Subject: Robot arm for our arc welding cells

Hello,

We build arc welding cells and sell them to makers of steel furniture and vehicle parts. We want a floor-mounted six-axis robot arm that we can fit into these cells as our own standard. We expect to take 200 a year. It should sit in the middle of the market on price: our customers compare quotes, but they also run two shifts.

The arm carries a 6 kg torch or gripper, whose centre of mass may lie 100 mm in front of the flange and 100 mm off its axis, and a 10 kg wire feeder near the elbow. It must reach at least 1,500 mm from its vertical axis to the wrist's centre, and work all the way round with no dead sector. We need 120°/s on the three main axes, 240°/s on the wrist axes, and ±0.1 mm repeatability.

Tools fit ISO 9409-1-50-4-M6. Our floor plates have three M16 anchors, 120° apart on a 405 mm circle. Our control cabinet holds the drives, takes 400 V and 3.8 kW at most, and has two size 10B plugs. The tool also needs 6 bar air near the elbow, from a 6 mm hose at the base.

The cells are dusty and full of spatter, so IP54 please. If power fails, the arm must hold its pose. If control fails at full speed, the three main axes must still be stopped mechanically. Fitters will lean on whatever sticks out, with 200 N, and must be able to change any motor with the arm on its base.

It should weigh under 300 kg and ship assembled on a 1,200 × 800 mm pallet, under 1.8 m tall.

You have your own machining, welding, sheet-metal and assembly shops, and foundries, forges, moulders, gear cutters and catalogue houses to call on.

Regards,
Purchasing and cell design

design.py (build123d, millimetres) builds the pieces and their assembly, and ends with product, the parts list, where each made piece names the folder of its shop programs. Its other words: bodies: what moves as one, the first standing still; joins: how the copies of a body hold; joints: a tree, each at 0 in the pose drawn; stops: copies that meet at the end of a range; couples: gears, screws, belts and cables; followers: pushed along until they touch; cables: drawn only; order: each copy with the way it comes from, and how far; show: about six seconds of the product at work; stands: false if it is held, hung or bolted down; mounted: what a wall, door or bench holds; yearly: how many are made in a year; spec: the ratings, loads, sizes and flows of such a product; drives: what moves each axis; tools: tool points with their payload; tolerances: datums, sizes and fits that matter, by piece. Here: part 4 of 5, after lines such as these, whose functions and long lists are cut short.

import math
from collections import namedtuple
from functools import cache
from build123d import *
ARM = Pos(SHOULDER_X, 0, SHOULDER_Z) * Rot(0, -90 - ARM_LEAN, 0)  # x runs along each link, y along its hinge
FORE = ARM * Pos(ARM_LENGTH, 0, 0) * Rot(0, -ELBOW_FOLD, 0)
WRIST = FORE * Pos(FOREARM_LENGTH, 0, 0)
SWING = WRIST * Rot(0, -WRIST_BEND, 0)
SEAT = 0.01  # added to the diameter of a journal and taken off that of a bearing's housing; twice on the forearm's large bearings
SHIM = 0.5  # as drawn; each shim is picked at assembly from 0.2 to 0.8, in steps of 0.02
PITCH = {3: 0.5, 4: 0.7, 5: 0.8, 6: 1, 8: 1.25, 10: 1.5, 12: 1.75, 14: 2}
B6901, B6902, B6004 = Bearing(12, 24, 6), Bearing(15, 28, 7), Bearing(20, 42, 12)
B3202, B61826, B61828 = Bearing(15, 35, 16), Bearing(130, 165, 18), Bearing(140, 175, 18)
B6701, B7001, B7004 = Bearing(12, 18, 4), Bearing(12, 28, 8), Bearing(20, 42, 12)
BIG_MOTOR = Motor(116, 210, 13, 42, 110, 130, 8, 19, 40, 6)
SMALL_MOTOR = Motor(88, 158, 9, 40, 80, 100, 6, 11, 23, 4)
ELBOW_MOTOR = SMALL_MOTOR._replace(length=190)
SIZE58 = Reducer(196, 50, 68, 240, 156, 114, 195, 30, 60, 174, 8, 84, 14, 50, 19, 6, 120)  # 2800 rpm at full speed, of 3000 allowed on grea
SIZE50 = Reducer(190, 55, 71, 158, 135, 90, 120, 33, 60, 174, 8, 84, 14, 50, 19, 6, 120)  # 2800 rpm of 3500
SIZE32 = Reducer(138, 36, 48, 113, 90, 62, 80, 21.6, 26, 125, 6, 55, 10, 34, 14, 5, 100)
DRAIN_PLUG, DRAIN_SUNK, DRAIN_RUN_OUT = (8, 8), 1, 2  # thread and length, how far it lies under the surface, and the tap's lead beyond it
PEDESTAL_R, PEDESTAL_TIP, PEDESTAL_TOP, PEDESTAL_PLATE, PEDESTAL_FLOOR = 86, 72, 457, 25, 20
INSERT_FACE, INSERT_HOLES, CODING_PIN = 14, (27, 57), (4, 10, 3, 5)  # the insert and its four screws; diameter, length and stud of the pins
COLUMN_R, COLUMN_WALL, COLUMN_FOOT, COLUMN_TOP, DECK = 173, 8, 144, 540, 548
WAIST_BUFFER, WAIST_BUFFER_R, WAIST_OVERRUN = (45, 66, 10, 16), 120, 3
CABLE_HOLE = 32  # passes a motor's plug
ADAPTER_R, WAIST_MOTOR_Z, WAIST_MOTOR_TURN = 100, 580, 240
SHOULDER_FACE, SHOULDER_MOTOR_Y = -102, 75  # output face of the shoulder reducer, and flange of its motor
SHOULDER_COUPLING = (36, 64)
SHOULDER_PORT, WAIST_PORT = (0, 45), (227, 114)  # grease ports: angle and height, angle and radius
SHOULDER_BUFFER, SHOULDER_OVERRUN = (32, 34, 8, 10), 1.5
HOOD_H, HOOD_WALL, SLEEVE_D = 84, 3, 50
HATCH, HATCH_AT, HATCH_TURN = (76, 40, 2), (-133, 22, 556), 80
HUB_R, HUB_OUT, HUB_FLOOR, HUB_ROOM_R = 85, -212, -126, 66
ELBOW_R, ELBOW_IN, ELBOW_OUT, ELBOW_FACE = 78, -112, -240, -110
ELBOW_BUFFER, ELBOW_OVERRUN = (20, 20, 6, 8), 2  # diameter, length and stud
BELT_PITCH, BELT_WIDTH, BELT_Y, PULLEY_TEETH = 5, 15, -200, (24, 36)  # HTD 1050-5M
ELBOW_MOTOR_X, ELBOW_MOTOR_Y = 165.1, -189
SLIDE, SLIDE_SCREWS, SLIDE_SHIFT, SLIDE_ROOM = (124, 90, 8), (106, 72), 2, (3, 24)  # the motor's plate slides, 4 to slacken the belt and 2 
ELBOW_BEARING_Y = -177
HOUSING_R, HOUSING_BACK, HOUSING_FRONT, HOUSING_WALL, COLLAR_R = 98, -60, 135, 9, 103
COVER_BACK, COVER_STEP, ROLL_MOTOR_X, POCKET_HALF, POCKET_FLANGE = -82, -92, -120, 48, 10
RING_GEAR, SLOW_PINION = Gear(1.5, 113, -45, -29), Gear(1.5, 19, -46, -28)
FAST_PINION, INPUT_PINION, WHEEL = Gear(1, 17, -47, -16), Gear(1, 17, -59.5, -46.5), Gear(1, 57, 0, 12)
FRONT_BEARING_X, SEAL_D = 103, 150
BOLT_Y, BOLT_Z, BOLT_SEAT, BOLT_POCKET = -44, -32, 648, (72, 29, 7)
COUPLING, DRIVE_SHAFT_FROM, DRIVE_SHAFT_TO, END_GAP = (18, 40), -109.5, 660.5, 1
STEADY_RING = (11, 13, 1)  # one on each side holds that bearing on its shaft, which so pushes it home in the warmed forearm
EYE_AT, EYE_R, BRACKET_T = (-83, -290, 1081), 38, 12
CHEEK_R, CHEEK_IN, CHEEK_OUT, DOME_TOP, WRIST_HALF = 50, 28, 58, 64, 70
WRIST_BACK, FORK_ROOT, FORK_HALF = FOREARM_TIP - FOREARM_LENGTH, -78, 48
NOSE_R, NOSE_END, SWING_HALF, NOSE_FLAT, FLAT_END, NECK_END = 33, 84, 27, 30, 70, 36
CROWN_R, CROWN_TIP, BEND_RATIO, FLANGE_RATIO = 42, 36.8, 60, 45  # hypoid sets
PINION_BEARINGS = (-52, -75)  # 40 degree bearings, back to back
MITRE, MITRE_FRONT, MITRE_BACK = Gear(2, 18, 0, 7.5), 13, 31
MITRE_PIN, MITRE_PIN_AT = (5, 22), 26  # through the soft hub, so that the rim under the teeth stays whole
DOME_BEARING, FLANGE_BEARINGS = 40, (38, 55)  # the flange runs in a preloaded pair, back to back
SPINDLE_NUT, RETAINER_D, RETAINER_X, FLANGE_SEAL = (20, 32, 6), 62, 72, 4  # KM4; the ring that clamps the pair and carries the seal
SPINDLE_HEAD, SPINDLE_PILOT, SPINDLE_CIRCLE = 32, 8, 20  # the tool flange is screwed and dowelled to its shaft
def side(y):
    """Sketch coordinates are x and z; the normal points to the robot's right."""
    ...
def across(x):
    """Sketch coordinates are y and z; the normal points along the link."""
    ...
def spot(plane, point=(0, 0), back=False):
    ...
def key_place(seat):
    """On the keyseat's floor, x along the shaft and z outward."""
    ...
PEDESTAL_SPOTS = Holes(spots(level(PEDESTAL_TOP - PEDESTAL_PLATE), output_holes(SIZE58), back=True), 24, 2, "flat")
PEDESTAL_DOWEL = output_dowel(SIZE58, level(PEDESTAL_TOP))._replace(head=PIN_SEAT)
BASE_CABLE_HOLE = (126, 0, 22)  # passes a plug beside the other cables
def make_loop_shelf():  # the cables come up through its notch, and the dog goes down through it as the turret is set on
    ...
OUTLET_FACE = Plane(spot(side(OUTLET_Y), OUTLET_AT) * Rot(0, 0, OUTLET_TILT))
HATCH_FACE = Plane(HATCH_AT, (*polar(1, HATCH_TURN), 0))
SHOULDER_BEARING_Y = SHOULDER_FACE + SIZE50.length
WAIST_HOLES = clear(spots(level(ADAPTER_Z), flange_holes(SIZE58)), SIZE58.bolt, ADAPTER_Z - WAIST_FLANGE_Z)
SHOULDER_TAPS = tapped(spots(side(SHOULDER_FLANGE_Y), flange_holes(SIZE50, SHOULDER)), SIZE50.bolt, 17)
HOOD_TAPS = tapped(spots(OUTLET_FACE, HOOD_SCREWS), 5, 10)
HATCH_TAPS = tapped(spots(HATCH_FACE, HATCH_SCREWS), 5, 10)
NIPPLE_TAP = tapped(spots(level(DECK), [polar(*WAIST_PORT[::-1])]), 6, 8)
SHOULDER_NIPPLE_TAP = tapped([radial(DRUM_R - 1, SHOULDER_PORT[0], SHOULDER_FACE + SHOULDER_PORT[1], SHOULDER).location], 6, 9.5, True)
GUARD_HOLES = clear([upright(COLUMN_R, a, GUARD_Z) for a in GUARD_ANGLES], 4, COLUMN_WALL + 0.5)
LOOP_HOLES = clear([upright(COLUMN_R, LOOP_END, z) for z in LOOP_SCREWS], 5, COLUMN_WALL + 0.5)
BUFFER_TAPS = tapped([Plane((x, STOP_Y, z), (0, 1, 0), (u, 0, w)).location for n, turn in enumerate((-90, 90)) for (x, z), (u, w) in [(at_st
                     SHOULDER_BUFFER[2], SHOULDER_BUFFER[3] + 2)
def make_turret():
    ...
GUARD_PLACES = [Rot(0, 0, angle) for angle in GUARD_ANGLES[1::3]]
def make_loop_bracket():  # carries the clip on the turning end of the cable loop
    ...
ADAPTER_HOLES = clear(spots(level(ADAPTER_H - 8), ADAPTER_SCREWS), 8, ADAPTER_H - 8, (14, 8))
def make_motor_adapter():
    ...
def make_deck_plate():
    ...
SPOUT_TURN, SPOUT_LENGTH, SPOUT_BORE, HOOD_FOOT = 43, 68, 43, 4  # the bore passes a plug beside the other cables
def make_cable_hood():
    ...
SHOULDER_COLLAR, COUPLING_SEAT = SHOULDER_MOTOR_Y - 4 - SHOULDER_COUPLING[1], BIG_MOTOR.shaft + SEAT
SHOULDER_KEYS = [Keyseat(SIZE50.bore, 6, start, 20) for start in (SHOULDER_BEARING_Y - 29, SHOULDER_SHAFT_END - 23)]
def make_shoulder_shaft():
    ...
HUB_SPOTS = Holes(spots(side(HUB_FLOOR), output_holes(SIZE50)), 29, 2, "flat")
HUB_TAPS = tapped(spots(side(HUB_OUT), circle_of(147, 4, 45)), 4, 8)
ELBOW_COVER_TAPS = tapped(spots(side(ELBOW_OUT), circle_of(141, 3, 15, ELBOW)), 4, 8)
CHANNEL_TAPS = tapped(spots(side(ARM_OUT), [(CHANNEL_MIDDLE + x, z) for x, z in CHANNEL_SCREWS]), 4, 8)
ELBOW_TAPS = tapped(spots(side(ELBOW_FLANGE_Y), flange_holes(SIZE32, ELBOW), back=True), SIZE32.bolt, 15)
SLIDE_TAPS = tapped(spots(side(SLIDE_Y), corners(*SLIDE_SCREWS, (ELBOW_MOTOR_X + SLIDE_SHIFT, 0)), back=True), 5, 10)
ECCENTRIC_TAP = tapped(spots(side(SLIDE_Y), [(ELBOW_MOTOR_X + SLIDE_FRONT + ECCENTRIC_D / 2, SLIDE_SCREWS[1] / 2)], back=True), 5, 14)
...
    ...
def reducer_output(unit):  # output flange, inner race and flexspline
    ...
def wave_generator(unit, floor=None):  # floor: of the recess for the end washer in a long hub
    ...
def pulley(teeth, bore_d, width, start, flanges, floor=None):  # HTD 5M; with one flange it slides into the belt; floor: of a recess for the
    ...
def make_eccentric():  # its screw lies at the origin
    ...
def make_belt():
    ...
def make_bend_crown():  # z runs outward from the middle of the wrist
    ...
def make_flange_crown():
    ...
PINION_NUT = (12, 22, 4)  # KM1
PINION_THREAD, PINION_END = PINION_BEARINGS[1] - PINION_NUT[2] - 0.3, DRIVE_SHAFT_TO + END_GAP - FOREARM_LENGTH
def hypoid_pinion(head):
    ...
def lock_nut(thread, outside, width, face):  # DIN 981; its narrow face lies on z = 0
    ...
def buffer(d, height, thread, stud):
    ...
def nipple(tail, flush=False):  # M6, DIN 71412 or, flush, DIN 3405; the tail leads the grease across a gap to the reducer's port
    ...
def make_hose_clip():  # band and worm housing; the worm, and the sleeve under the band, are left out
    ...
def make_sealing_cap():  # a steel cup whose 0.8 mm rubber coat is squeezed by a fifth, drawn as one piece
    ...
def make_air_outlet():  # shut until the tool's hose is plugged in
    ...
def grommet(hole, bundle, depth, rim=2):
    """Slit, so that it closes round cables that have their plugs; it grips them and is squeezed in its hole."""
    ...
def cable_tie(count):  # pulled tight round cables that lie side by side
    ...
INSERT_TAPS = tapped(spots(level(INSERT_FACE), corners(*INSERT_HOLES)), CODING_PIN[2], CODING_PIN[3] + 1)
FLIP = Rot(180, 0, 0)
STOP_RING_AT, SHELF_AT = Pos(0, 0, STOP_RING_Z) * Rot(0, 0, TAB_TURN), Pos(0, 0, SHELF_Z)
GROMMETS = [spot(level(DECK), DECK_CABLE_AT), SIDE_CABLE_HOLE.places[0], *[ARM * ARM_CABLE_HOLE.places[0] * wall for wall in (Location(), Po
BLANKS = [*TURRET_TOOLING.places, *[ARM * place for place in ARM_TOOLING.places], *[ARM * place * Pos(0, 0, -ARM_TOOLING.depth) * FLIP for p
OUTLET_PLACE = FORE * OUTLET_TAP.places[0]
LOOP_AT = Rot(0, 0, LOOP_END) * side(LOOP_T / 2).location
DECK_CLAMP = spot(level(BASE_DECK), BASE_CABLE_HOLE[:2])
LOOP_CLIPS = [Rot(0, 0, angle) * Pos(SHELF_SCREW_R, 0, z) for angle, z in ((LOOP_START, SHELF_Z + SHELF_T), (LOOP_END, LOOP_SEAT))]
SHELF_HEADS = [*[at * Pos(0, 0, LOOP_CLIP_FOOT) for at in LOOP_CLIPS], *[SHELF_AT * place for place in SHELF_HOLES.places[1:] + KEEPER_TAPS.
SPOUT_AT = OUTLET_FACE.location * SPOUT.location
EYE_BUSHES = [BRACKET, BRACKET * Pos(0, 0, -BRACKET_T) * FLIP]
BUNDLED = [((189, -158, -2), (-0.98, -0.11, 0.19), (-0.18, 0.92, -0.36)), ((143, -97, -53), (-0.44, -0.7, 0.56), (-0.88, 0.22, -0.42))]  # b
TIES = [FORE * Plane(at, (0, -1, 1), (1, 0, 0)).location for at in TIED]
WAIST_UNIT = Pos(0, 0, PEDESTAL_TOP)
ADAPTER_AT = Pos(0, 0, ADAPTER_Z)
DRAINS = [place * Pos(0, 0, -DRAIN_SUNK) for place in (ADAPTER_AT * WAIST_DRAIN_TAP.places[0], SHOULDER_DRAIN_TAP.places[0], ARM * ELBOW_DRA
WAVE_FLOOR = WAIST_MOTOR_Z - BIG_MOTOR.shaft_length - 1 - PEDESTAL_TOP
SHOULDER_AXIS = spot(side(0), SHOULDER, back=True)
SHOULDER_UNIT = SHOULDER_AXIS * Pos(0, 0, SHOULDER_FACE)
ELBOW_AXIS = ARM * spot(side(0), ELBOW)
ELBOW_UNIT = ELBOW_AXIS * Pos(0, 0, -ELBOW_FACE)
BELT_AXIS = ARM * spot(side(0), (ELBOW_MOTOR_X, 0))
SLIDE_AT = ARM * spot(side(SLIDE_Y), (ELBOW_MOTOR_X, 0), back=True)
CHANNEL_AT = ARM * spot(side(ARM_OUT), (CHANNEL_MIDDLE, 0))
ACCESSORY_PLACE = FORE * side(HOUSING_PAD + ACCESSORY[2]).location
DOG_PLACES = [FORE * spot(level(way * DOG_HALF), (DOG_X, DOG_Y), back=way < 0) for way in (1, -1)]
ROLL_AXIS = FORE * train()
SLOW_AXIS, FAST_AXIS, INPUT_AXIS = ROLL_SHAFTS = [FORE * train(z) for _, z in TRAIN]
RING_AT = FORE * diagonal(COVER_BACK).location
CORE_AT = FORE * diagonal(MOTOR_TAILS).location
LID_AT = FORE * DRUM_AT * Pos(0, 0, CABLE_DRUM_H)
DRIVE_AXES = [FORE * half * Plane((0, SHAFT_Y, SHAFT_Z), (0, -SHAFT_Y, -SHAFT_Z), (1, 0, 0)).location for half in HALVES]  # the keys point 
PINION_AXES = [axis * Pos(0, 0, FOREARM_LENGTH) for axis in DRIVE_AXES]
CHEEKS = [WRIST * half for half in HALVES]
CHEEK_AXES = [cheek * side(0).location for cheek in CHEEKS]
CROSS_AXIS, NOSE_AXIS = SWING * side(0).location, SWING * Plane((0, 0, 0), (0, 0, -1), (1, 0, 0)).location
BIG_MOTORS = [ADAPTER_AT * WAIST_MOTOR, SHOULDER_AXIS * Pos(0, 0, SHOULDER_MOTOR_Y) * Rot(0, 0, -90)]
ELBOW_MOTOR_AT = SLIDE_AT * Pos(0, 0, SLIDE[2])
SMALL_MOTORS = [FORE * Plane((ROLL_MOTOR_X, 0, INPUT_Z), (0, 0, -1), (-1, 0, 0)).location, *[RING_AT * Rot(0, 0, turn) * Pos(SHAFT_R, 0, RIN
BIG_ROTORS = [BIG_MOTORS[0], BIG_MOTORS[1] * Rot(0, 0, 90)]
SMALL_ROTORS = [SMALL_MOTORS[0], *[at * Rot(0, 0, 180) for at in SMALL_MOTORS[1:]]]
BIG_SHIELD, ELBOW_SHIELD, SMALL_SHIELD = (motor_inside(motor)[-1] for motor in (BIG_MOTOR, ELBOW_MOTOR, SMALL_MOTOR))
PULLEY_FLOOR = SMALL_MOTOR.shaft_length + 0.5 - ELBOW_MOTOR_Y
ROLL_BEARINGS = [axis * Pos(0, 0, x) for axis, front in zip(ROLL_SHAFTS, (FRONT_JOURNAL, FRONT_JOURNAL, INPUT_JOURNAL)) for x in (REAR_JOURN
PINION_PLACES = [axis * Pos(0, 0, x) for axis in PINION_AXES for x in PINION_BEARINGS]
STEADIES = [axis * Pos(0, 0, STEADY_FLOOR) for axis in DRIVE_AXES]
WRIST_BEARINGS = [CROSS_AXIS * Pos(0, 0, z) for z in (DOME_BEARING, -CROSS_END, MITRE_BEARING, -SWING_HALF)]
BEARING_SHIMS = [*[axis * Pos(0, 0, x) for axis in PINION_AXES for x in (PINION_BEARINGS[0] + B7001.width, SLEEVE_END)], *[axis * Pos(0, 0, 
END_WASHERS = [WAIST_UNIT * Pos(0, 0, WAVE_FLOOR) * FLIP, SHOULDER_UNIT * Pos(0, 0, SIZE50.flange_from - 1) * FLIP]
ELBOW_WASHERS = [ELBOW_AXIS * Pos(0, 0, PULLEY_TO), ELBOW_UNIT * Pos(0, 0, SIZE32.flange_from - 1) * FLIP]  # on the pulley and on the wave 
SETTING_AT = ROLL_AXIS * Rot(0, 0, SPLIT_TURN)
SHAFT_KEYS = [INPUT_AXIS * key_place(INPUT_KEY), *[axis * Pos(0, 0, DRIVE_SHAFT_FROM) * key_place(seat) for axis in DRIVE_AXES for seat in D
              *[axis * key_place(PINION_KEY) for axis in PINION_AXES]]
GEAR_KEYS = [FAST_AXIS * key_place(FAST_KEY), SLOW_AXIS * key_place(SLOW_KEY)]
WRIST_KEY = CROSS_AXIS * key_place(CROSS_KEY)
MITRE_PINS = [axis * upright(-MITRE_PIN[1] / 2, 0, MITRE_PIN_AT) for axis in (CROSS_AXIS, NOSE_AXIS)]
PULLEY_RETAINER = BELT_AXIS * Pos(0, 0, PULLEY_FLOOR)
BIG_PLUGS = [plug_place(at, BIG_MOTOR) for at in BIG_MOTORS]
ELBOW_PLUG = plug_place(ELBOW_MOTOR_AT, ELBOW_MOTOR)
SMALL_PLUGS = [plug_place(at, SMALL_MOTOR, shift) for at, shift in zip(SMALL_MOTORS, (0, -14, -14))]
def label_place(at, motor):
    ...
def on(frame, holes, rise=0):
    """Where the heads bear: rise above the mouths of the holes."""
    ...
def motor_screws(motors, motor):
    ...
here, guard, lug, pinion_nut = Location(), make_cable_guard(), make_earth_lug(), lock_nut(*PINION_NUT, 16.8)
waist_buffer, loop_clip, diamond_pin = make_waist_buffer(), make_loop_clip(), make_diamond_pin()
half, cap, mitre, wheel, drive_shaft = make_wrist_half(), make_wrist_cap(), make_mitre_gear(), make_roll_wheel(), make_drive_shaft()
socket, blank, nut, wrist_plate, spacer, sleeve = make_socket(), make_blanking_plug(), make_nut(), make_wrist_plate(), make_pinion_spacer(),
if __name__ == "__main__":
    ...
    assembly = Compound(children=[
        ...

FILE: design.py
        SHELF_AT * make_loop_shelf(),  # Loop shelf-1
        *[at * loop_clip for at in LOOP_CLIPS],  # Loop clip
        *[at * button_screw(6, 16) for at in SHELF_HEADS],  # Shelf screw
        LOOP_AT * make_loop_bracket(),  # Loop bracket-1
        *[p * button_screw(5, 25) for p in LOOP_HOLES.places],  # Loop screw
        DECK_CLAMP * grommet(2 * BASE_CABLE_HOLE[2], 29, 12),  # Cable clamp-1
        *[at * grommet(CABLE_HOLE, 10, 7) for at in GROMMETS],  # Cable grommet
        SPOUT_AT * Pos(0, 0, SPOUT_LENGTH - 10) * Rot(0, 0, 180) * make_hose_clip(),  # Hose clip-1
        *[at * grommet(SLEEVE_D + 2, SLEEVE_D - 2, BRACKET_T / 2 - 0.5, 6) for at in EYE_BUSHES],  # Sleeve bush
        *[at * Pos(-5.5, 0, 0) * cable_tie(3) for at in (TIES[0], *[FORE * Plane(*tie).location for tie in BUNDLED])],  # Long cable tie
        *[at * cable_tie(2) for at in TIES[1:]],  # Cable tie
        WAIST_UNIT * make_waist_reducer_housing(),  # Waist reducer housing-1
        WAIST_UNIT * reducer_rollers(SIZE58),  # Waist reducer rollers-1
        WAIST_UNIT * reducer_output(SIZE58),  # Waist reducer output-1
        WAIST_UNIT * Rot(0, 0, WAIST_MOTOR_TURN) * wave_generator(SIZE58, WAVE_FLOOR),  # Waist wave generator-1
        *[p * cap_screw(8, 35) for p in WAIST_HOLES.places],  # Waist screw
        SHOULDER_UNIT * reducer_housing(SIZE50, SHOULDER_PORT),  # Large reducer housing-1
        SHOULDER_UNIT * reducer_rollers(SIZE50),  # Large reducer rollers-1
        ARM * spot(side(SHOULDER_FACE), back=True) * reducer_output(SIZE50),  # Large reducer output-1
        SHOULDER_UNIT * wave_generator(SIZE50),  # Large wave generator-1
        WAIST_UNIT * Pos(0, 0, SIZE58.length) * Rot(0, 0, WAIST_MOTOR_TURN) * keyed_sleeve(BIG_MOTOR.shaft + 0.1, 30, WAIST_MOTOR_Z - PEDESTAL_TOP - SIZE58.length - 3.5, 6),  # Wave spacer-1
        *[at * ring(6.4, 24, 2) for at in END_WASHERS],  # End washer
        *[at * Pos(0, 0, 2) * cap_screw(6, 16) for at in END_WASHERS],  # End screw
        *[p * cap_screw(14, 40) for p in on(here, PEDESTAL_SPOTS, -PEDESTAL_SPOTS.depth)],  # Pedestal screw
        here * make_turret(),  # Turret-1
        *[at * guard for at in GUARD_PLACES],  # Cable guard
        *[p * button_screw(4, 12) for p in GUARD_HOLES.places],  # Guard screw
        ADAPTER_AT * make_motor_adapter(),  # Motor adapter-1
        *[p * cap_screw(8, 30) for p in on(ADAPTER_AT, ADAPTER_HOLES, -ADAPTER_HOLES.head[1])],  # Adapter screw
        HATCH_FACE.location * make_deck_plate(),  # Deck plate-1
        *[p * cap_screw(5, 10) for p in on(here, HATCH_TAPS, HATCH[2])],  # Deck screw
        NIPPLE_TAP.places[0] * nipple(DECK - PEDESTAL_TOP - WAIST_RACE_TOP + 4),  # Grease nipple-1
        SHOULDER_NIPPLE_TAP.places[0] * nipple(32, flush=True),  # Flush grease nipple-1
        ARM * ELBOW_NIPPLE_TAP.places[0] * nipple(26),  # Long grease nipple-1
        *[at * set_screw(*DRAIN_PLUG) for at in DRAINS],  # Drain plug
        *[at * blank for at in BLANKS],  # Blanking plug
        OUTLET_FACE.location * make_cable_hood(),  # Cable hood-1
        *[p * button_screw(5, 12) for p in on(here, HOOD_TAPS, HOOD_FOOT)],  # Hood screw
        *[p * buffer(*SHOULDER_BUFFER) for p in BUFFER_TAPS.places],  # Shoulder buffer
        *[at * motor_case(BIG_MOTOR) for at in BIG_MOTORS],  # Large motor case
        *[at * motor_stator(BIG_MOTOR) for at in BIG_MOTORS],  # Large stator
        *[at * motor_rotor(BIG_MOTOR) for at in BIG_ROTORS],  # Large rotor
        *[at * Pos(0, 0, z) * motor_bearing(BIG_MOTOR) for at in BIG_MOTORS for z in (6, BIG_SHIELD)],  # Large motor bearing
        *[at * Pos(0, 0, BIG_SHIELD + 13) * motor_brake(BIG_MOTOR) for at in BIG_MOTORS],  # Large brake
        *[at * Pos(0, 0, BIG_SHIELD + 29) * motor_resolver(BIG_MOTOR) for at in BIG_MOTORS],  # Large resolver
        *[at * plug(LONG_PLUG) for at in BIG_PLUGS],  # Large motor plug
        *[label_place(at, BIG_MOTOR) * make_motor_plate() for at in BIG_MOTORS],  # Large motor plate
        *[p * cap_screw(8, 25) for p in motor_screws(BIG_MOTORS, BIG_MOTOR)],  # Large motor screw
        SHOULDER_AXIS * make_shoulder_shaft(),  # Shoulder shaft-1
        *[SHOULDER_AXIS * key_place(seat) * key(6, 20) for seat in SHOULDER_KEYS],  # Shoulder key
        SHOULDER_AXIS * Pos(0, 0, SHOULDER_COLLAR) * keyed_sleeve(BIG_MOTOR.shaft, *SHOULDER_COUPLING, 6),  # Shoulder coupling-1
        SHOULDER_AXIS * Pos(0, 0, SHOULDER_BEARING_Y) * bearing_ring(B6004, False),  # Bearing 6004 inner-1
        SHOULDER_AXIS * Pos(0, 0, SHOULDER_BEARING_Y) * bearing_ring(B6004, True),  # Bearing 6004 outer-1
        SHOULDER_AXIS * Pos(0, 0, SHOULDER_BEARING_Y - 1.75) * circlip(37, 44.4, 1.75),  # Circlip 42-1
        *[p * cap_screw(8, 30) for p in on(here, SHOULDER_TAPS, SIZE50.flange_to - SIZE50.flange_from)],  # Shoulder screw
        ARM * make_upper_arm(),  # Upper arm-1
        *[p * ring(15, 28, 2.5) for p in on(ARM, HUB_SPOTS, -HUB_SPOTS.depth)],  # Hub washer
        *[p * cap_screw(14, 40) for p in on(ARM, HUB_SPOTS, 2.5 - HUB_SPOTS.depth)],  # Hub screw
        ARM * side(HUB_OUT).location * make_hub_cover(),  # Hub cover-1
        CHANNEL_AT * make_channel_cover(),  # Channel cover-1
        *[p * button_screw(4, 10) for holes in (HUB_TAPS, CHANNEL_TAPS) for p in on(ARM, holes, COVER_T)],  # Cover screw
        CHANNEL_AT * Pos(0, 0, COVER_T) * make_maker_plate(),  # Maker plate-1
        ELBOW_AXIS * Pos(0, 0, -ELBOW_OUT) * make_elbow_cover(),  # Elbow cover-1
        *[p * sunk_screw(4, 10) for p in on(ARM, ELBOW_COVER_TAPS, COVER_T)],  # Elbow cover screw
        SLIDE_AT * make_motor_slide(),  # Motor slide-1
        *[p * ring(5.3, 10, 1) for p in on(ARM, SLIDE_TAPS, SLIDE[2])],  # Slide washer
        *[p * cap_screw(5, 16) for p in on(ARM, SLIDE_TAPS, SLIDE[2] + 1)],  # Slide screw
        ARM * ECCENTRIC_TAP.places[0] * make_eccentric(),  # Eccentric-1
        *[p * cap_screw(5, 25) for p in on(ARM, ECCENTRIC_TAP, SLIDE[2] + 5)],  # Eccentric screw
        BELT_AXIS * pulley(PULLEY_TEETH[0], SMALL_MOTOR.shaft + 2 * SEAT, 4, 3.5 - ELBOW_MOTOR_Y, 2, PULLEY_FLOOR),  # Motor pulley-1
        PULLEY_RETAINER * ring(4.3, 18, 1.5),  # Retaining washer-1
        PULLEY_RETAINER * Pos(0, 0, 1.5) * button_screw(4, 10),  # Retaining screw-1
        ELBOW_AXIS * pulley(PULLEY_TEETH[1], SIZE32.bore + 2 * SEAT, 5, PULLEY_FROM, 1),  # Elbow pulley-1
        ARM * make_belt(),  # Belt-1
        ELBOW_AXIS * make_elbow_shaft(),  # Elbow shaft-1
        *[ELBOW_AXIS * key_place(seat) * key(5, 18) for seat in ELBOW_KEYS],  # Elbow key
        *[at * ring(5.3, 20, 1.5) for at in ELBOW_WASHERS],  # Pulley washer
        *[at * Pos(0, 0, 1.5) * cap_screw(5, 10) for at in ELBOW_WASHERS],  # Pulley screw
        ELBOW_AXIS * Pos(0, 0, -ELBOW_BEARING_Y) * bearing_ring(B3202, False),  # Bearing 3202 inner-1
        ELBOW_AXIS * Pos(0, 0, -ELBOW_BEARING_Y) * bearing_ring(B3202, True),  # Bearing 3202 outer-1
        ELBOW_AXIS * Pos(0, 0, PULLEY_FROM) * circlip(30, 36.9, 1.5),  # Circlip 35-1
        ELBOW_UNIT * reducer_housing(SIZE32, (ELBOW_NIPPLE_TURN, ELBOW_FACE - ELBOW_NIPPLE_Y)),  # Elbow reducer housing-1
        ELBOW_UNIT * reducer_rollers(SIZE32),  # Elbow reducer rollers-1
        FORE * side(ELBOW_FACE).location * reducer_output(SIZE32),  # Elbow reducer output-1
        ELBOW_UNIT * wave_generator(SIZE32),  # Elbow wave generator-1
        *[p * cap_screw(6, 25) for p in on(ARM, ELBOW_TAPS, SIZE32.flange_to - SIZE32.flange_from)],  # Elbow screw
        ELBOW_MOTOR_AT * motor_case(ELBOW_MOTOR),  # Elbow motor case-1
        ELBOW_MOTOR_AT * motor_stator(ELBOW_MOTOR),  # Elbow stator-1
        ELBOW_MOTOR_AT * motor_rotor(ELBOW_MOTOR),  # Elbow rotor-1
        *[ELBOW_MOTOR_AT * Pos(0, 0, z) * motor_bearing(ELBOW_MOTOR) for z in (6, ELBOW_SHIELD)],  # Elbow motor bearing
        ELBOW_MOTOR_AT * Pos(0, 0, ELBOW_SHIELD + 13) * motor_brake(ELBOW_MOTOR),  # Elbow brake-1
        ELBOW_MOTOR_AT * Pos(0, 0, ELBOW_SHIELD + 29) * motor_resolver(ELBOW_MOTOR),  # Elbow resolver-1
        ELBOW_PLUG * plug(SHORT_PLUG),  # Elbow motor plug-1
        label_place(ELBOW_MOTOR_AT, ELBOW_MOTOR) * make_motor_plate(),  # Elbow motor plate-1
        *[p * cap_screw(6, 16) for p in motor_screws([ELBOW_MOTOR_AT], ELBOW_MOTOR)],  # Elbow motor screw
        *[at * motor_case(SMALL_MOTOR) for at in SMALL_MOTORS],  # Small motor case
        *[at * motor_stator(SMALL_MOTOR) for at in SMALL_MOTORS],  # Small stator
        *[at * motor_rotor(SMALL_MOTOR) for at in SMALL_ROTORS],  # Small rotor
        *[at * Pos(0, 0, z) * motor_bearing(SMALL_MOTOR) for at in SMALL_MOTORS for z in (6, SMALL_SHIELD)],  # Small motor bearing
        *[at * Pos(0, 0, SMALL_SHIELD + 13) * motor_brake(SMALL_MOTOR) for at in SMALL_MOTORS],  # Small brake

        *[at * Pos(0, 0, SMALL_SHIELD + 29) * motor_resolver(SMALL_MOTOR) for at in SMALL_MOTORS],  # Small resolver
        *[at * plug(LONG_PLUG) for at in SMALL_PLUGS],  # Small motor plug
        *[label_place(at, SMALL_MOTOR) * make_motor_plate() for at in SMALL_MOTORS],  # Small motor plate
        *[p * cap_screw(6, 20) for p in motor_screws(SMALL_MOTORS, SMALL_MOTOR)],  # Small motor screw
        FORE * make_elbow_housing(),  # Elbow housing-1
        *[p * ring(10.5, 20, 2) for p in on(FORE, PAD_SPOTS, -PAD_SPOTS.depth)],  # Housing washer
        *[p * cap_screw(10, 25) for p in on(FORE, PAD_SPOTS, 2 - PAD_SPOTS.depth)],  # Housing screw
        FORE * ACCESS_SEAT.place * make_sealing_cap(),  # Sealing cap-1
        OUTLET_PLACE * make_air_outlet(),  # Air outlet-1
        *[p * buffer(*ELBOW_BUFFER) for p in DOG_PLACES],  # Elbow buffer
        BRACKET * make_hose_bracket(),  # Hose bracket-1
        *[p * button_screw(6, 16) for p in on(BRACKET, BRACKET_HOLES)],  # Bracket screw
        ACCESSORY_PLACE * make_accessory_plate(),  # Accessory plate-1
        *[p * button_screw(6, 12) for p in on(FORE, ACCESSORY_TAPS, ACCESSORY[2])],  # Accessory screw
        FORE * make_gear_cover(),  # Gear cover-1
        *[p * cap_screw(5, 25) for p in on(FORE, COVER_RING_HOLES, -COVER_RING_HOLES.head[1])],  # Gear cover screw
        *[p * cap_screw(5, 50) for p in on(FORE, COVER_TONGUE_HOLES, -COVER_TONGUE_HOLES.head[1])],  # Gear box screw
        *[p * button_screw(6, 8) for p in on(FORE, FILLER_TAPS)],  # Filler plug
        *[p * ring(0, 6, 16, 0.6) for frame, holes in ((FORE, HOUSING_DOWEL), (FORE, FOREARM_DOWEL), (WRIST, HALF_DOWELS)) for p in on(frame, holes, -8)],  # Dowel
        *[p * diamond_pin for frame, holes in ((here, PEDESTAL_DOWEL), (ARM, HUB_DOWEL), (FORE, PAD_DOWEL), (FORE, HOUSING_PIN)) for p in on(frame, holes)],  # Diamond pin
        INPUT_AXIS * make_input_pinion(),  # Input pinion-1
        FAST_AXIS * make_fast_countershaft(),  # Fast countershaft-1
        SLOW_AXIS * make_slow_countershaft(),  # Slow countershaft-1
        *[at * wheel for at in (FAST_AXIS * Pos(0, 0, FAST_PINION.start - WHEEL.end), SLOW_AXIS * Pos(0, 0, SLOW_PINION.end))],  # Roll wheel
        *[at * key(5, 10) for at in GEAR_KEYS],  # Gear key
        *[at * bearing_ring(B6901, False) for at in ROLL_BEARINGS],  # Bearing 6901 inner
        *[at * bearing_ring(B6901, True) for at in ROLL_BEARINGS],  # Bearing 6901 outer
        ROLL_AXIS * make_ring_gear(),  # Ring gear-1
        SETTING_AT * make_setting_gear(),  # Setting gear-1
        ROLL_AXIS * Pos(0, 0, RING_HUB - SHIM) * ring(B61826.bore + 0.1, 140, SHIM),  # Roll shim-1
        ROLL_AXIS * key_place(RING_KEY) * key(8, RING_KEY.length),  # Ring key-1
        ROLL_AXIS * Pos(0, 0, COVER_BACK) * bearing_ring(B61826, False),  # Rear bearing inner-1
        ROLL_AXIS * Pos(0, 0, COVER_BACK) * bearing_ring(B61826, True),  # Rear bearing outer-1
        ROLL_AXIS * Pos(0, 0, FRONT_BEARING_X) * bearing_ring(B61828, False),  # Front bearing inner-1
        ROLL_AXIS * Pos(0, 0, FRONT_BEARING_X) * bearing_ring(B61828, True),  # Front bearing outer-1
        ROLL_AXIS * Pos(0, 0, HOUSING_FRONT - 12) * lip_seal(SEAL_D, B61828.outside, 12),  # Forearm seal-1
        FORE * make_forearm(),  # Forearm-1
        FORE * TYPE_FLAT.location * make_type_plate(),  # Type plate-1
        *[p * button_screw(3, 6) for p in (*on(FORE, TYPE_TAPS, NAME_T), *on(LID_AT, LID_HOLES))],  # Small screw
        *[p * cap_screw(6, 10) for p in on(FORE, LOBE_TAPS)],  # Lobe plug
        RING_AT * make_motor_ring(),  # Motor ring-1
        *[p * cap_screw(6, 30) for p in on(RING_AT, RING_HOLES, -RING_HOLES.head[1])],  # Ring screw
        *[axis * Pos(0, 0, DRIVE_SHAFT_FROM) * drive_shaft for axis in DRIVE_AXES],  # Drive shaft
        *[at * bearing_ring(B6701, False) for at in STEADIES],  # Bearing 6701 inner
        *[at * bearing_ring(B6701, True) for at in STEADIES],  # Bearing 6701 outer
        *[axis * Pos(0, 0, x) * circlip(*STEADY_RING) for axis in DRIVE_AXES for x in STEADY_RINGS],  # Snap ring
        *[at * key(4, 14) for at in SHAFT_KEYS],  # Shaft key
        *[at * keyed_sleeve(SMALL_MOTOR.shaft, *COUPLING, 4) for at in (INPUT_AXIS * Pos(0, 0, INPUT_SHOULDER - COUPLING[1]), *[axis * Pos(0, 0, x - COUPLING[1] / 2) for axis in DRIVE_AXES for x in (DRIVE_SHAFT_FROM + 1, DRIVE_SHAFT_TO)])],  # Coupling
        CORE_AT * make_cable_core(),  # Cable core-1
        *[p * button_screw(5, 10) for p in on(CORE_AT, CORE_HOLES, -CORE_HOLES.head[1])],  # Core screw
        FORE * DRUM_AT * make_cable_drum(),  # Cable drum-1
        LID_AT * make_drum_lid(),  # Drum lid-1
        FORE * make_cable_guide(),  # Cable guide-1
        *[p * cap_screw(5, 14) for holes in (GUIDE_MOTOR_HOLES, GUIDE_DRUM_HOLES) for p in on(FORE, holes)],  # Guide screw
        *[cheek * half for cheek in CHEEKS],  # Wrist half
        *[p * cap_screw(6, 30) for cheek in CHEEKS for p in on(cheek, CROSS_HOLE, -CROSS_HOLE.head[1])],  # Cross screw
        *[cheek * spot(side(-CHEEK_OUT), (WRIST_BACK + 26, -8)) * wrist_plate for cheek in CHEEKS],  # Wrist plate
        *[FORE * spot(across(BOLT_SEAT), at, back=True) * cap_screw(8, 35) for at in BOLTS],  # Wrist bolt
        *[cheek * spot(across(NUT_X), BOLTS[0]) * nut for cheek in CHEEKS],  # Wrist nut
        *[p * button_screw(4, 6) for cheek in CHEEKS for p in on(cheek, GREASE_TAP)],  # Grease plug
        *[axis * cap for axis in CHEEK_AXES],  # Wrist cap
        *[p * cap_screw(3, 6) for axis in CHEEK_AXES for p in on(axis, CAP_HOLES, -CAP_HOLES.head[1])],  # Cap screw
        *[axis * Pos(0, 0, CHEEK_IN + 4) * FLIP * lip_seal(2 * CROWN_R, 2 * CROWN_R + 8, 4) for axis in CHEEK_AXES],  # Cheek seal
        PINION_AXES[0] * hypoid_pinion(6.9),  # Bend pinion-1
        PINION_AXES[1] * hypoid_pinion(6.8),  # Flange pinion-1
        *[axis * spacer for axis in PINION_AXES],  # Pinion spacer
        *[axis * sleeve for axis in PINION_AXES],  # Pinion sleeve
        *[at * bearing_ring(B7001, False) for at in PINION_PLACES],  # Bearing 7001 inner
        *[at * bearing_ring(B7001, True) for at in PINION_PLACES],  # Bearing 7001 outer
        *[axis * Pos(0, 0, PINION_SPACER[0][1]) * ring(PINION_SEAL[1], B7001.outside - 0.1, PINION_SPACER[2][1] - PINION_SPACER[0][1]) for axis in PINION_AXES],  # Pinion ring
        *[axis * Pos(0, 0, PINION_BEARINGS[0] - 6) * FLIP * lip_seal(*PINION_SEAL) for axis in PINION_AXES],  # Pinion seal
        *[axis * Pos(0, 0, PINION_BEARINGS[1]) * pinion_nut for axis in PINION_AXES],  # Pinion nut
        *[at * ring(22.2, B7001.outside - 0.1, SHIM) for at in BEARING_SHIMS],  # Bearing shim
        SWING * make_swing_body(),  # Swing body-1
        CROSS_AXIS * make_bend_crown(),  # Bend crown wheel-1
        *[p * cap_screw(4, 10) for p in on(SWING, CROWN_TAPS, CROWN_TIP - 5.2 - SWING_HALF)],  # Crown screw
        CROSS_AXIS * FLIP * make_flange_crown(),  # Flange crown wheel-1
        CROSS_AXIS * make_cross_shaft(),  # Cross shaft-1
        WRIST_KEY * key(5, CROSS_KEY.length),  # Wrist key-1
        CROSS_AXIS * Pos(0, 0, DOME_BEARING - 1.5) * ring(15.1, 19, 1.5),  # Support washer-1
        *[CROSS_AXIS * Pos(0, 0, z) * ring(15.1, 19, SHIM) for z in (MITRE_BACK, -SWING_HALF - SHIM)],  # Gear shim
        *[at * bearing_ring(B6902, False) for at in WRIST_BEARINGS],  # Bearing 6902 inner
        *[at * bearing_ring(B6902, True) for at in WRIST_BEARINGS],  # Bearing 6902 outer
        *[at * mitre for at in (CROSS_AXIS, NOSE_AXIS)],  # Mitre gear
        *[at * ring(0, *MITRE_PIN, 0.5) for at in MITRE_PINS],  # Mitre pin
        *[NOSE_AXIS * Pos(0, 0, x) * bearing_ring(B7004, False) for x in FLANGE_BEARINGS],  # Bearing 7004 inner
        *[NOSE_AXIS * Pos(0, 0, x) * bearing_ring(B7004, True) for x in FLANGE_BEARINGS],  # Bearing 7004 outer
        NOSE_AXIS * Pos(0, 0, FLANGE_COLLAR) * ring(36, B7004.outside - 0.2, FLANGE_BEARINGS[1] - FLANGE_COLLAR),  # Distance ring-1
        NOSE_AXIS * Pos(0, 0, FLANGE_COLLAR) * ring(B7004.bore + 0.1, 25, FLANGE_BEARINGS[1] - FLANGE_COLLAR),  # Inner distance ring-1
        *[NOSE_AXIS * Pos(0, 0, x) * ring(36, B7004.outside - 0.2, SHIM) for x in (FLANGE_BEARINGS[0] - SHIM, PAIR_END)],  # Flange shim
        NOSE_AXIS * Pos(0, 0, FLANGE_BEARINGS[0]) * lock_nut(*SPINDLE_NUT, 26),  # Spindle nut-1
        NOSE_AXIS * make_flange_shaft(),  # Flange shaft-1
        *[p * ring(0, 4, 10, 0.4) for p in on(NOSE_AXIS, SPINDLE_DOWEL, -SPINDLE_DOWEL.depth)],  # Flange dowel
        NOSE_AXIS * make_bearing_retainer(),  # Bearing retainer-1
        *[p * cap_screw(4, 10) for p in on(NOSE_AXIS, RETAINER_HOLES, -RETAINER_HOLES.head[1])],  # Retainer screw
        NOSE_AXIS * Pos(0, 0, RETAINER_FACE - FLANGE_SEAL) * lip_seal(SPINDLE_HEAD, B7004.outside, FLANGE_SEAL),  # Flange seal-1
        NOSE_AXIS * make_tool_flange(),  # Tool flange-1
        *[p * sunk_screw(4, 10) for p in on(NOSE_AXIS, WEB_HOLES)],  # Flange screw
    ])


# ---------------------------------------------------------------- product
RED, GREY, BLACK, IRON, A356, ALU = "#cf1a12 paint", "#9a968c paint", "black paint", "cast iron", "aluminium A356", "aluminium 6061-T6"
SHEET, MILD, CRMO, CASE, C45 = "aluminium 5052-H32", "mild steel S235", "alloy steel 42CrMo4", "case-hardening steel 16MnCr5", "steel C45"
MADE = {
    "Base": (IRON, RED), "Plate gasket": ("foam", "black rubber"), "Connector plate": (MILD, "zinc steel"), "Brake board": ("FR4", "green plastic"),
    "Turret": (IRON, RED), "Cable guard": (SHEET, "aluminium"), "Motor adapter": (ALU, RED), "Deck plate": (SHEET, "aluminium"), "Cable hood": ("ABS", "black plastic"),
    "Shoulder shaft": (CRMO, "steel"), "Upper arm": (A356, RED), "Hub cover": (SHEET, RED), "Channel cover": (SHEET, RED), "Maker plate": (SHEET, "aluminium"),
    "Elbow cover": (SHEET, RED), "Motor slide": (MILD, "zinc steel"), "Elbow shaft": (CRMO, "steel"), "Elbow housing": (A356, RED), "Hose bracket": (ALU, RED),
    "Accessory plate": (MILD, BLACK), "Gear cover": (ALU, RED), "Input pinion": (CASE, "steel"), "Fast countershaft": (CASE, "steel"), "Slow countershaft": (CASE, "steel"),
    "Roll wheel": (CASE, "steel"), "Ring gear": (CASE, "steel"), "Forearm": (A356, RED), "Type plate": (SHEET, "aluminium"), "Motor ring": (ALU, "aluminium"),
    "Drive shaft": (C45, "steel"), "Cable core": ("acetal (POM)", "black plastic"), "Cable drum": (ALU, "aluminium"), "Drum lid": (SHEET, BLACK), "Cable guide": (A356, "aluminium"),
    "Wrist half": (A356, GREY), "Wrist plate": (SHEET, "aluminium"), "Wrist cap": (ALU, GREY), "Pinion spacer": (C45, "steel"), "Pinion sleeve": (C45, "steel"),
    "Swing body": (ALU, "aluminium"), "Cross shaft": (CRMO, "steel"), "Flange shaft": (CRMO, "steel"), "Tool flange": (CRMO, "blackened steel"),
    "Stop ring": ("wear steel 450 HB", "blackened steel"), "Loop bracket": (ALU, "aluminium"), "Setting gear": (CASE, "steel"), "Loop shelf": (SHEET, "aluminium"), "Bearing retainer": (ALU, "aluminium"),
}
# Screws are of class 10.9 or better, and all but the earth screws and the plugs go in with thread locker, as do the lock nuts; the washers under the hub and housing screws are hardened
STANDARD = {
    "Plate screw": "ISO7380 M5x14", "Socket screw": "ISO4762 M4x8", "Earth screw": "ISO4762 M5x6", "Board screw": "ISO4762 M3x16", "Pedestal screw": "ISO4762 M14x40",
    "Guard screw": "ISO7380 M4x12", "Adapter screw": "ISO4762 M8x30", "Deck screw": "ISO4762 M5x10", "Hood screw": "ISO7380 M5x12", "Large motor screw": "ISO4762 M8x25",
    "Shoulder screw": "ISO4762 M8x30", "Hub screw": "ISO4762 M14x40", "Cover screw": "ISO7380 M4x10", "Elbow cover screw": "ISO10642 M4x10", "Slide screw": "ISO4762 M5x16",
    "Pulley screw": "ISO4762 M5x10", "Elbow screw": "ISO4762 M6x25", "Elbow motor screw": "ISO4762 M6x16", "Small motor screw": "ISO4762 M6x20", "Housing screw": "ISO4762 M10x25",
    "Bracket screw": "ISO7380 M6x16", "Accessory screw": "ISO7380 M6x12", "Gear cover screw": "ISO4762 M5x25", "Gear box screw": "ISO4762 M5x50", "Small screw": "ISO7380 M3x6",
    "Lobe plug": "ISO4762 M6x10", "Ring screw": "ISO4762 M6x30", "Core screw": "ISO7380 M5x10", "Guide screw": "ISO4762 M5x14", "Cross screw": "ISO4762 M6x30",
    "Wrist bolt": "ISO4762 M8x35", "Wrist nut": "ISO4032 M8", "Grease plug": "ISO7380 M4x6", "Cap screw": "ISO4762 M3x6", "Crown screw": "ISO4762 M4x10",
    "Flange screw": "ISO10642 M4x10", "End screw": "ISO4762 M6x16", "Retaining screw": "ISO7380 M4x10", "Hub washer": "ISO7089 M14", "Slide washer": "ISO7089 M5", "Dowel": "ISO2338 6x16",
    "Base earth screw": "ISO4762 M5x12", "Shelf screw": "ISO7380 M6x16", "Mitre pin": "ISO2338 5x22", "Loop screw": "ISO7380 M5x25", "Waist screw": "ISO4762 M8x35", "Eccentric screw": "ISO4762 M5x25",
    "Housing washer": "ISO7089 M10", "Filler plug": "ISO7380 M6x8", "Retainer screw": "ISO4762 M4x10", "Flange dowel": "ISO2338 4x10", "Drain plug": "ISO4026 M8x8",
}
FINISHES = {**dict.fromkeys(("Guard screw", "Cover screw", "Elbow cover screw", "Adapter screw", "Bracket screw", "Loop screw", "Filler plug", "Drain plug"), RED), "Lobe plug": "nickel"}


def xyz(place, *point):
    return [round(v, 3) for v in (place * Pos(*point)).position]


def way(place, *direction):
    return [round(v, 5) for v in (place * Pos(*direction)).position - place.position]


def bought(name, grams, finish="steel", material="steel", **more):
    return {"bought": name, "grams": grams, "finish": finish, "material": material, **more}


def threads(holes):
    return [{"male": False, "d": holes.d, "pitch": PITCH[holes.d], "from": xyz(p, 0, 0, 0), "to": xyz(p, 0, 0, -holes.depth)} for p in holes.places]


def stud(d, length):
    return [{"male": True, "d": d, "pitch": PITCH[d], "from": [0, 0, 0], "to": [0, 0, -length]}]


def fine_thread(male, d, start, end):
    return [{"male": male, "d": d, "pitch": 1, "from": [0, 0, start], "to": [0, 0, end]}]


def motor_pieces(size, name, motor, grams):
    case, stator, rotor, bearing, brake, resolver = grams
    return {f"{size} motor case": bought(name, case, "#1c1c1e paint", "aluminium", threads=threads(motor_tail_taps(motor))), f"{size} stator": bought(name, stator, "copper"),
            f"{size} rotor": bought(name, rotor, threads=threads(motor_end_tap(motor))), f"{size} motor bearing": bought(name, bearing), f"{size} brake": bought(name, brake, "blackened steel"),
            f"{size} resolver": bought(name, resolver, "brass"), f"{size} motor plug": bought(name, 160, "nickel", "zinc"), f"{size} motor plate": bought(name, 2, "aluminium", "aluminium")}


def reducer_pieces(size, name, unit, grams, **housing):
    return {f"{size} reducer housing": bought(name, grams[0], **housing), f"{size} reducer rollers": bought(name, grams[1], "chrome"),
            f"{size} reducer output": bought(name, grams[2], threads=threads(reducer_taps(unit))), f"{size} wave generator": bought(name, grams[3], "blackened steel")}


BIG_SERVO, ELBOW_SERVO, SMALL_SERVO = (
    f"AC servo motor {side} mm, 400 V {kw} kW, {rated} Nm at {rpm} rpm, {peak} Nm peak, {most} rpm at most, with {seal}24 V brake of {brake} Nm, resolver and thermal protector"
    for side, kw, rated, rpm, peak, most, brake, seal in ((116, 2, 6.8, 2800, 16, 3500, 9, "oil-tight shaft end, "), (88, 0.8, 2.2, 3600, 6.5, 4500, 2, ""), (88, 0.6, 1.6, 3600, 5, 4500, 2, "")))
BEND_SET, FLANGE_SET = (f"hypoid reducer gear set {ratio}:1, 84 mm, offset 26" for ratio in (BEND_RATIO, FLANGE_RATIO))
PINION_THREADS = fine_thread(True, PINION_NUT[0], PINION_THREAD, PINION_BEARINGS[1] + 1.5)
UNITS = {
    **motor_pieces("Large", BIG_SERVO, BIG_MOTOR, (2700, 3500, 1700, 90, 420, 35)),
    **motor_pieces("Elbow", ELBOW_SERVO, ELBOW_MOTOR, (1320, 1730, 760, 40, 240, 45)),
    **motor_pieces("Small", SMALL_SERVO, SMALL_MOTOR, (1150, 1150, 520, 40, 240, 45)),
    **reducer_pieces("Waist", f"strain wave reducer unit size 58, {SIZE58.ratio}:1, with large crossed roller bearing", SIZE58, (7100, 700, 5900, 1800), threads=threads(WAIST_UNIT_TAPS)),
    **reducer_pieces("Large", f"strain wave reducer unit size 50, {SIZE50.ratio}:1, with crossed roller bearing", SIZE50, (4700, 300, 2700, 1200)),
    **reducer_pieces("Elbow", "strain wave reducer unit size 32, 100:1, with crossed roller bearing", SIZE32, (1900, 100, 800, 400)),
    "Bend pinion": bought(BEND_SET, 75, threads=PINION_THREADS), "Bend crown wheel": bought(BEND_SET, 340),
    "Flange pinion": bought(FLANGE_SET, 75, threads=PINION_THREADS), "Flange crown wheel": bought(FLANGE_SET, 370),
    "Pinion nut": bought("bearing lock nut KM1, M12x1", 6, threads=fine_thread(False, PINION_NUT[0], 0, -PINION_NUT[2])),
    "Spindle nut": bought("bearing lock nut KM4, M20x1", 19, threads=fine_thread(False, SPINDLE_NUT[0], 0, -SPINDLE_NUT[2])),
    "Mitre gear": bought("mitre gear module 2, 18 teeth, plain bore 15, teeth case-hardened and lapped, soft hub with a reamed cross hole 5", 62),
    "Motor pulley": bought("timing pulley HTD 24-5M-15 with two flanges, bore 11 with keyway and recess", 60, "aluminium", "aluminium"),
    "Elbow pulley": bought("timing pulley HTD 36-5M-15 with one flange, bore 14 with keyway", 130, "aluminium", "aluminium"),
    "Belt": bought("timing belt HTD 1050-5M-15", 60, "black rubber", "rubber"), "Eccentric": bought("eccentric stop 20, throw 3, with hexagon, for M5", 20, "blackened steel"),
    "Shoulder coupling": bought("keyed sleeve coupling 19 x 36 x 64", 360, "blackened steel"), "Coupling": bought("keyed sleeve coupling 11 x 18 x 40", 47, "blackened steel"),
    **{f"{name} {part}": bought(size, weight) for name, size, grams in (("Bearing 3202", "double row ball bearing 3202-2RS", (18, 52)), ("Rear bearing", "ball bearing 61826-2RS", (290, 640)),
                                                                       ("Front bearing", "ball bearing 61828-2RS", (310, 680)), ("Bearing 6701", "ball bearing 6701-2RS", (1, 2)),
                                                                       ("Bearing 6004", "ball bearing 6004-2RS", (22, 47)), ("Bearing 6901", "ball bearing 6901-2RS", (4, 7)), ("Bearing 6902", "ball bearing 6902-2RS", (5, 11)),
                                                                       ("Bearing 7001", "angular contact ball bearing 7001 B-2RS, 40 degrees", (7, 14)),
                                                                       ("Bearing 7004", "angular contact ball bearing 7004 B-2RS, 40 degrees, matched for light preload", (22, 44))) for part, weight in zip(("inner", "outer"), grams)},
    "Forearm seal": bought("shaft seal 150x175x12 NBR", 110, "black rubber", "rubber NBR"), "Cheek seal": bought("shaft seal 84x92x4 NBR, made to order", 5, "black rubber", "rubber NBR"),
    "Flange seal": bought("shaft seal 32x42x4 NBR", 4, "black rubber", "rubber NBR"), "Pinion seal": bought("shaft seal 16x22x3 NBR", 1.3, "black rubber", "rubber NBR"), "Sealing cap": bought("sealing cap 80x10 NBR", 30, "black rubber", "rubber NBR"),
    "Diamond pin": bought("diamond locating pin 6x16 with collar, hardened, shank n6, relieved head f7", 3),
    "Blanking plug": bought("blanking plug, hole 8", 0.5, "#cf1a12 plastic", "rubber"),
    "Circlip 42": bought("circlip DIN 472 42x1.75", 6, "blackened steel", "spring steel", flexible=True), "Circlip 35": bought("circlip DIN 472 35x1.5", 4, "blackened steel", "spring steel", flexible=True),
    "Snap ring": bought("round wire snap ring DIN 7993 A 12", 0.2, "blackened steel", "spring steel", flexible=True),  # drawn square in section
    "Shoulder key": bought("parallel key DIN 6885 A 6x6x20", 5), "Elbow key": bought("parallel key DIN 6885 A 5x5x18", 3), "Gear key": bought("parallel key DIN 6885 A 5x5x10", 2),
    "Ring key": bought("parallel key DIN 6885 A 8x7x25", 10), "Shaft key": bought("parallel key DIN 6885 A 4x4x14", 2),
    "Wrist key": bought("parallel key DIN 6885 A 5x5x12", 2), "Retaining washer": bought("wide washer 4.3x18x1.5", 3), "Gasket spacer": bought("spacer 5.3x8x4", 1, "zinc steel"),
    "Pulley washer": bought("wide washer 5.3x20x1.5", 3), "End washer": bought("wide washer 6.4x24x2", 7), "Wave spacer": bought("spacer ring 19x30x5.5 with keyway", 17), "Support washer": bought("support washer 15x19x1.5", 1),
    "Earth lug": bought("ring cable lug M5, 2.5 mm2", 2, "tin", "copper"), "Earth lock washer": bought("serrated lock washer DIN 6798 A 5.3", 0.3, "zinc steel"),
    "Cable clamp": bought("slit cable clamp grommet with strain relief, hole 44", 10, "black rubber", "rubber"), "Cable grommet": bought("slit cable grommet with strain relief, hole 32", 9, "black rubber", "rubber"),
    **{name: bought(f"cable tie 4.8 x {length}", 1, "black plastic", "PA6", flexible=True) for name, length in (("Cable tie", 120), ("Long cable tie", 160))},
    "Sleeve bush": bought("slit flanged bush for a 50 sleeve, hole 52", 8, "#4a4a48 plastic", "rubber"), "Hose clip": bought("worm drive hose clip DIN 3017 40-60 x 9", 10, "zinc steel", flexible=True),
    "Distance ring": bought("bearing distance ring 36x42x5, lapped with the inner one", 14), "Inner distance ring": bought("bearing distance ring 20x25x5, lapped with the outer one", 7), "Pinion ring": bought("bearing distance ring 22x28x15", 27),
    **{name: bought(f"shim ring {size}", grams) for name, size, grams in (("Bearing shim", "22x28x0.5", 1), ("Gear shim", "15x19x0.5", 0.4), ("Flange shim", "36x42x0.5", 1.4), ("Roll shim", "130x140x0.5", 8))},
    "Waist buffer": bought("polyurethane buffer 45x66, 90 Shore A, with steel end plates and M10 stud", 200, "black rubber", "rubber", threads=stud(*WAIST_BUFFER[2:])),
    "Loop clip": bought("rubber-lined P-clip DIN 3016 32 x 15", 22, "zinc steel"),
    "Board spacer": bought("spacer 3.2x6x10", 1, "white plastic", "PA6"),
    "Socket": bought("bulkhead connector size 10B with modular insert, 20 contacts 500 V 16 A and 25 for signals", 190, "grey paint", "aluminium", threads=threads(INSERT_TAPS)),
    "Coding pin": bought("coding pin M3 for size 10B housings", 1, "zinc steel", threads=stud(*CODING_PIN[2:])),
    "Air inlet": bought("air inlet elbow, M12, for 6 mm hose", 70, "black plastic", "brass", threads=stud(12, 10)),
    "Air outlet": bought("self-closing quick coupling NW 5, M8, with tail for 6 mm hose", 35, "nickel", "brass", threads=stud(8, 14)),
    "Grease nipple": bought("grease nipple DIN 71412 M6 with 4 mm nylon tail, 59 long", 4, "brass", "brass", threads=stud(6, 5)),
    "Flush grease nipple": bought("grease nipple DIN 3405 M6 with 4 mm nylon tail", 3, "brass", "brass", threads=stud(6, 5)),
    "Long grease nipple": bought("grease nipple DIN 71412 M6 with 4 mm nylon tail", 4, "brass", "brass", threads=stud(6, 5)),
    "Shoulder buffer": bought("polyurethane buffer 32x34, 95 Shore A, with M8 stud", 48, "black rubber", "rubber", threads=stud(*SHOULDER_BUFFER[2:])),
    "Elbow buffer": bought("polyurethane buffer 20x20, 95 Shore A, with M6 stud", 14, "black rubber", "rubber", threads=stud(*ELBOW_BUFFER[2:])),
}


def copies(name, *numbers):
    return [f"{name}-{n}" for n in numbers]


def run(name, first, last):
    return copies(name, *range(first, last + 1))


def one(*names):
    return [f"{name}-1" for name in names]


def motor_fixed(size, n):
    return [*[f"{size} {part}-{n}" for part in ("motor case", "stator", "brake", "resolver", "motor plate", "motor plug")], *copies(f"{size} motor bearing", 2 * n - 1, 2 * n)]


def motor_unit(size, n):
    return [*motor_fixed(size, n), f"{size} rotor-{n}"]


def reducer_fixed(size, n):
    return [f"{size} reducer housing-{n}", f"{size} reducer rollers-{n}"]


def reducer_unit(size, n):
    """Without its wave generator, which goes onto the input shaft first."""
    return [*reducer_fixed(size, n), f"{size} reducer output-{n}"]


def inner(size, *numbers):
    return copies(f"Bearing {size} inner", *numbers)


def outer(size, *numbers):
    return copies(f"Bearing {size} outer", *numbers)


def both(size, n):
    return inner(size, n) + outer(size, n)

BODIES = {
    "base": one("Base", "Waist reducer output"),
    "stop ring": one("Stop ring"),
    "turret": [*one("Turret", "Motor adapter", "Deck plate", "Cable hood", "Hose clip", "Grease nipple", "Flush grease nipple", "Circlip 42", "Loop bracket"), *reducer_fixed("Waist", 1), *reducer_fixed("Large", 1),
               *motor_fixed("Large", 1), *motor_fixed("Large", 2), *outer(6004, 1), *run("Cable guard", 1, 3), *run("Cable grommet", 1, 2), "Loop clip-2", "Shelf screw-2", *run("Loop screw", 1, 2), *run("Guard screw", 1, 9),
               *run("Waist screw", 1, 12), *run("Adapter screw", 1, 6), *run("Deck screw", 1, 2), *run("Hood screw", 1, 3),
               *run("Blanking plug", 1, 3), *run("Drain plug", 1, 2), *run("Shoulder buffer", 1, 2), *run("Large motor screw", 1, 8), *run("Shoulder screw", 1, 12)],
    "waist rotor": one("Large rotor", "Waist wave generator", "Wave spacer", "End washer", "End screw"),
    "shoulder rotor": ["Large rotor-2", "End washer-2", "End screw-2", *one("Large wave generator", "Shoulder shaft", "Shoulder coupling"), *run("Shoulder key", 1, 2), *inner(6004, 1)],
    "upper arm": [*one("Upper arm", "Hub cover", "Channel cover", "Maker plate", "Elbow cover", "Motor slide", "Eccentric", "Eccentric screw", "Belt", "Circlip 35", "Long grease nipple", "Large reducer output"),
                  *run("Cable grommet", 3, 4), "Diamond pin-2", "Drain plug-3", *outer(3202, 1),
                  *reducer_fixed("Elbow", 1), *motor_fixed("Elbow", 1), *run("Hub washer", 1, 8), *run("Hub screw", 1, 8), *run("Cover screw", 1, 8), *run("Elbow cover screw", 1, 3), *run("Slide screw", 1, 4),
                  *run("Slide washer", 1, 4), *run("Elbow screw", 1, 12), *run("Elbow motor screw", 1, 4), *run("Blanking plug", 4, 13)],
    "elbow rotor": one("Elbow rotor", "Motor pulley", "Retaining washer", "Retaining screw"),
    "elbow input": [*one("Elbow shaft", "Elbow pulley", "Elbow wave generator"), *run("Pulley washer", 1, 2), *run("Pulley screw", 1, 2), *run("Elbow key", 1, 2), *inner(3202, 1)],
    "elbow housing": [*one("Elbow housing", "Elbow reducer output", "Hose bracket", "Accessory plate", "Gear cover", "Rear bearing outer", "Front bearing outer", "Forearm seal", "Cable drum", "Drum lid", "Cable guide"),
                      *one("Sealing cap", "Air outlet"), *motor_fixed("Small", 1), *outer(6901, *range(1, 7)), *run("Housing screw", 1, 8), *run("Elbow buffer", 1, 2), *run("Bracket screw", 1, 2), *run("Accessory screw", 1, 4),
                      *run("Gear cover screw", 1, 5), *run("Gear box screw", 1, 2), "Dowel-1", *run("Diamond pin", 3, 4), *run("Small motor screw", 1, 4), *run("Small screw", 3, 6), *run("Guide screw", 1, 4),
                      *run("Housing washer", 1, 8), *run("Filler plug", 1, 2), *run("Long cable tie", 1, 3), *run("Cable tie", 1, 2), *run("Sleeve bush", 1, 2)],
    "roll rotor": ["Small rotor-1", *one("Input pinion", "Shaft key", "Coupling"), *inner(6901, 5, 6)],
    "fast countershaft": [*one("Fast countershaft", "Roll wheel", "Gear key"), *inner(6901, 3, 4)],
    "slow countershaft": ["Slow countershaft-1", "Roll wheel-2", "Gear key-2", *inner(6901, 1, 2)],
    "forearm": [*one("Forearm", "Type plate", "Motor ring", "Cable core", "Ring gear", "Setting gear", "Roll shim", "Ring key", "Rear bearing inner", "Front bearing inner"), *motor_fixed("Small", 2), *motor_fixed("Small", 3),
                *run("Dowel", 2, 4), *run("Small screw", 1, 2), *run("Lobe plug", 1, 4), *run("Ring screw", 1, 6), *run("Small motor screw", 5, 12), *run("Core screw", 1, 4), *run("Cap screw", 1, 12),
                *[f"{name}-{n}" for name in ("Wrist half", "Cross screw", "Wrist plate", "Wrist bolt", "Wrist nut", "Grease plug", "Wrist cap", "Cheek seal", "Pinion sleeve", "Pinion ring", "Pinion seal") for n in (1, 2)],
                *run("Bearing shim", 1, 6), *outer(6701, 1, 2), *outer(7001, 1, 2, 3, 4), *outer(6902, 1, 2)],
    "bend rotor": ["Small rotor-2", *one("Drive shaft", "Bend pinion", "Pinion spacer", "Pinion nut"), *copies("Shaft key", 2, 3, 6), *run("Coupling", 2, 3), *run("Snap ring", 1, 2), *inner(6701, 1), *inner(7001, 1, 2)],
    "flange rotor": ["Small rotor-3", "Drive shaft-2", "Flange pinion-1", "Pinion spacer-2", "Pinion nut-2", *copies("Shaft key", 4, 5, 7), *run("Coupling", 4, 5), *run("Snap ring", 3, 4), *inner(6701, 2), *inner(7001, 3, 4)],
    "swing body": [*one("Swing body", "Bend crown wheel", "Flange seal", "Distance ring", "Bearing retainer"), *run("Retainer screw", 1, 4), *run("Flange shim", 1, 2), *run("Crown screw", 1, 6),
                   *outer(6902, 3, 4), *outer(7004, 1, 2)],
    "cross shaft": [*one("Cross shaft", "Flange crown wheel", "Mitre gear", "Mitre pin", "Support washer", "Wrist key"), *run("Gear shim", 1, 2), *inner(6902, 1, 2, 3, 4)],
    "tool flange": [*one("Tool flange", "Flange shaft", "Flange dowel", "Spindle nut", "Inner distance ring"), *run("Flange screw", 1, 5), "Mitre gear-2", "Mitre pin-2", *inner(7004, 1, 2)],
}


def pressed(host, *guests):
    return [[guest, host, "press"] for guest in guests]
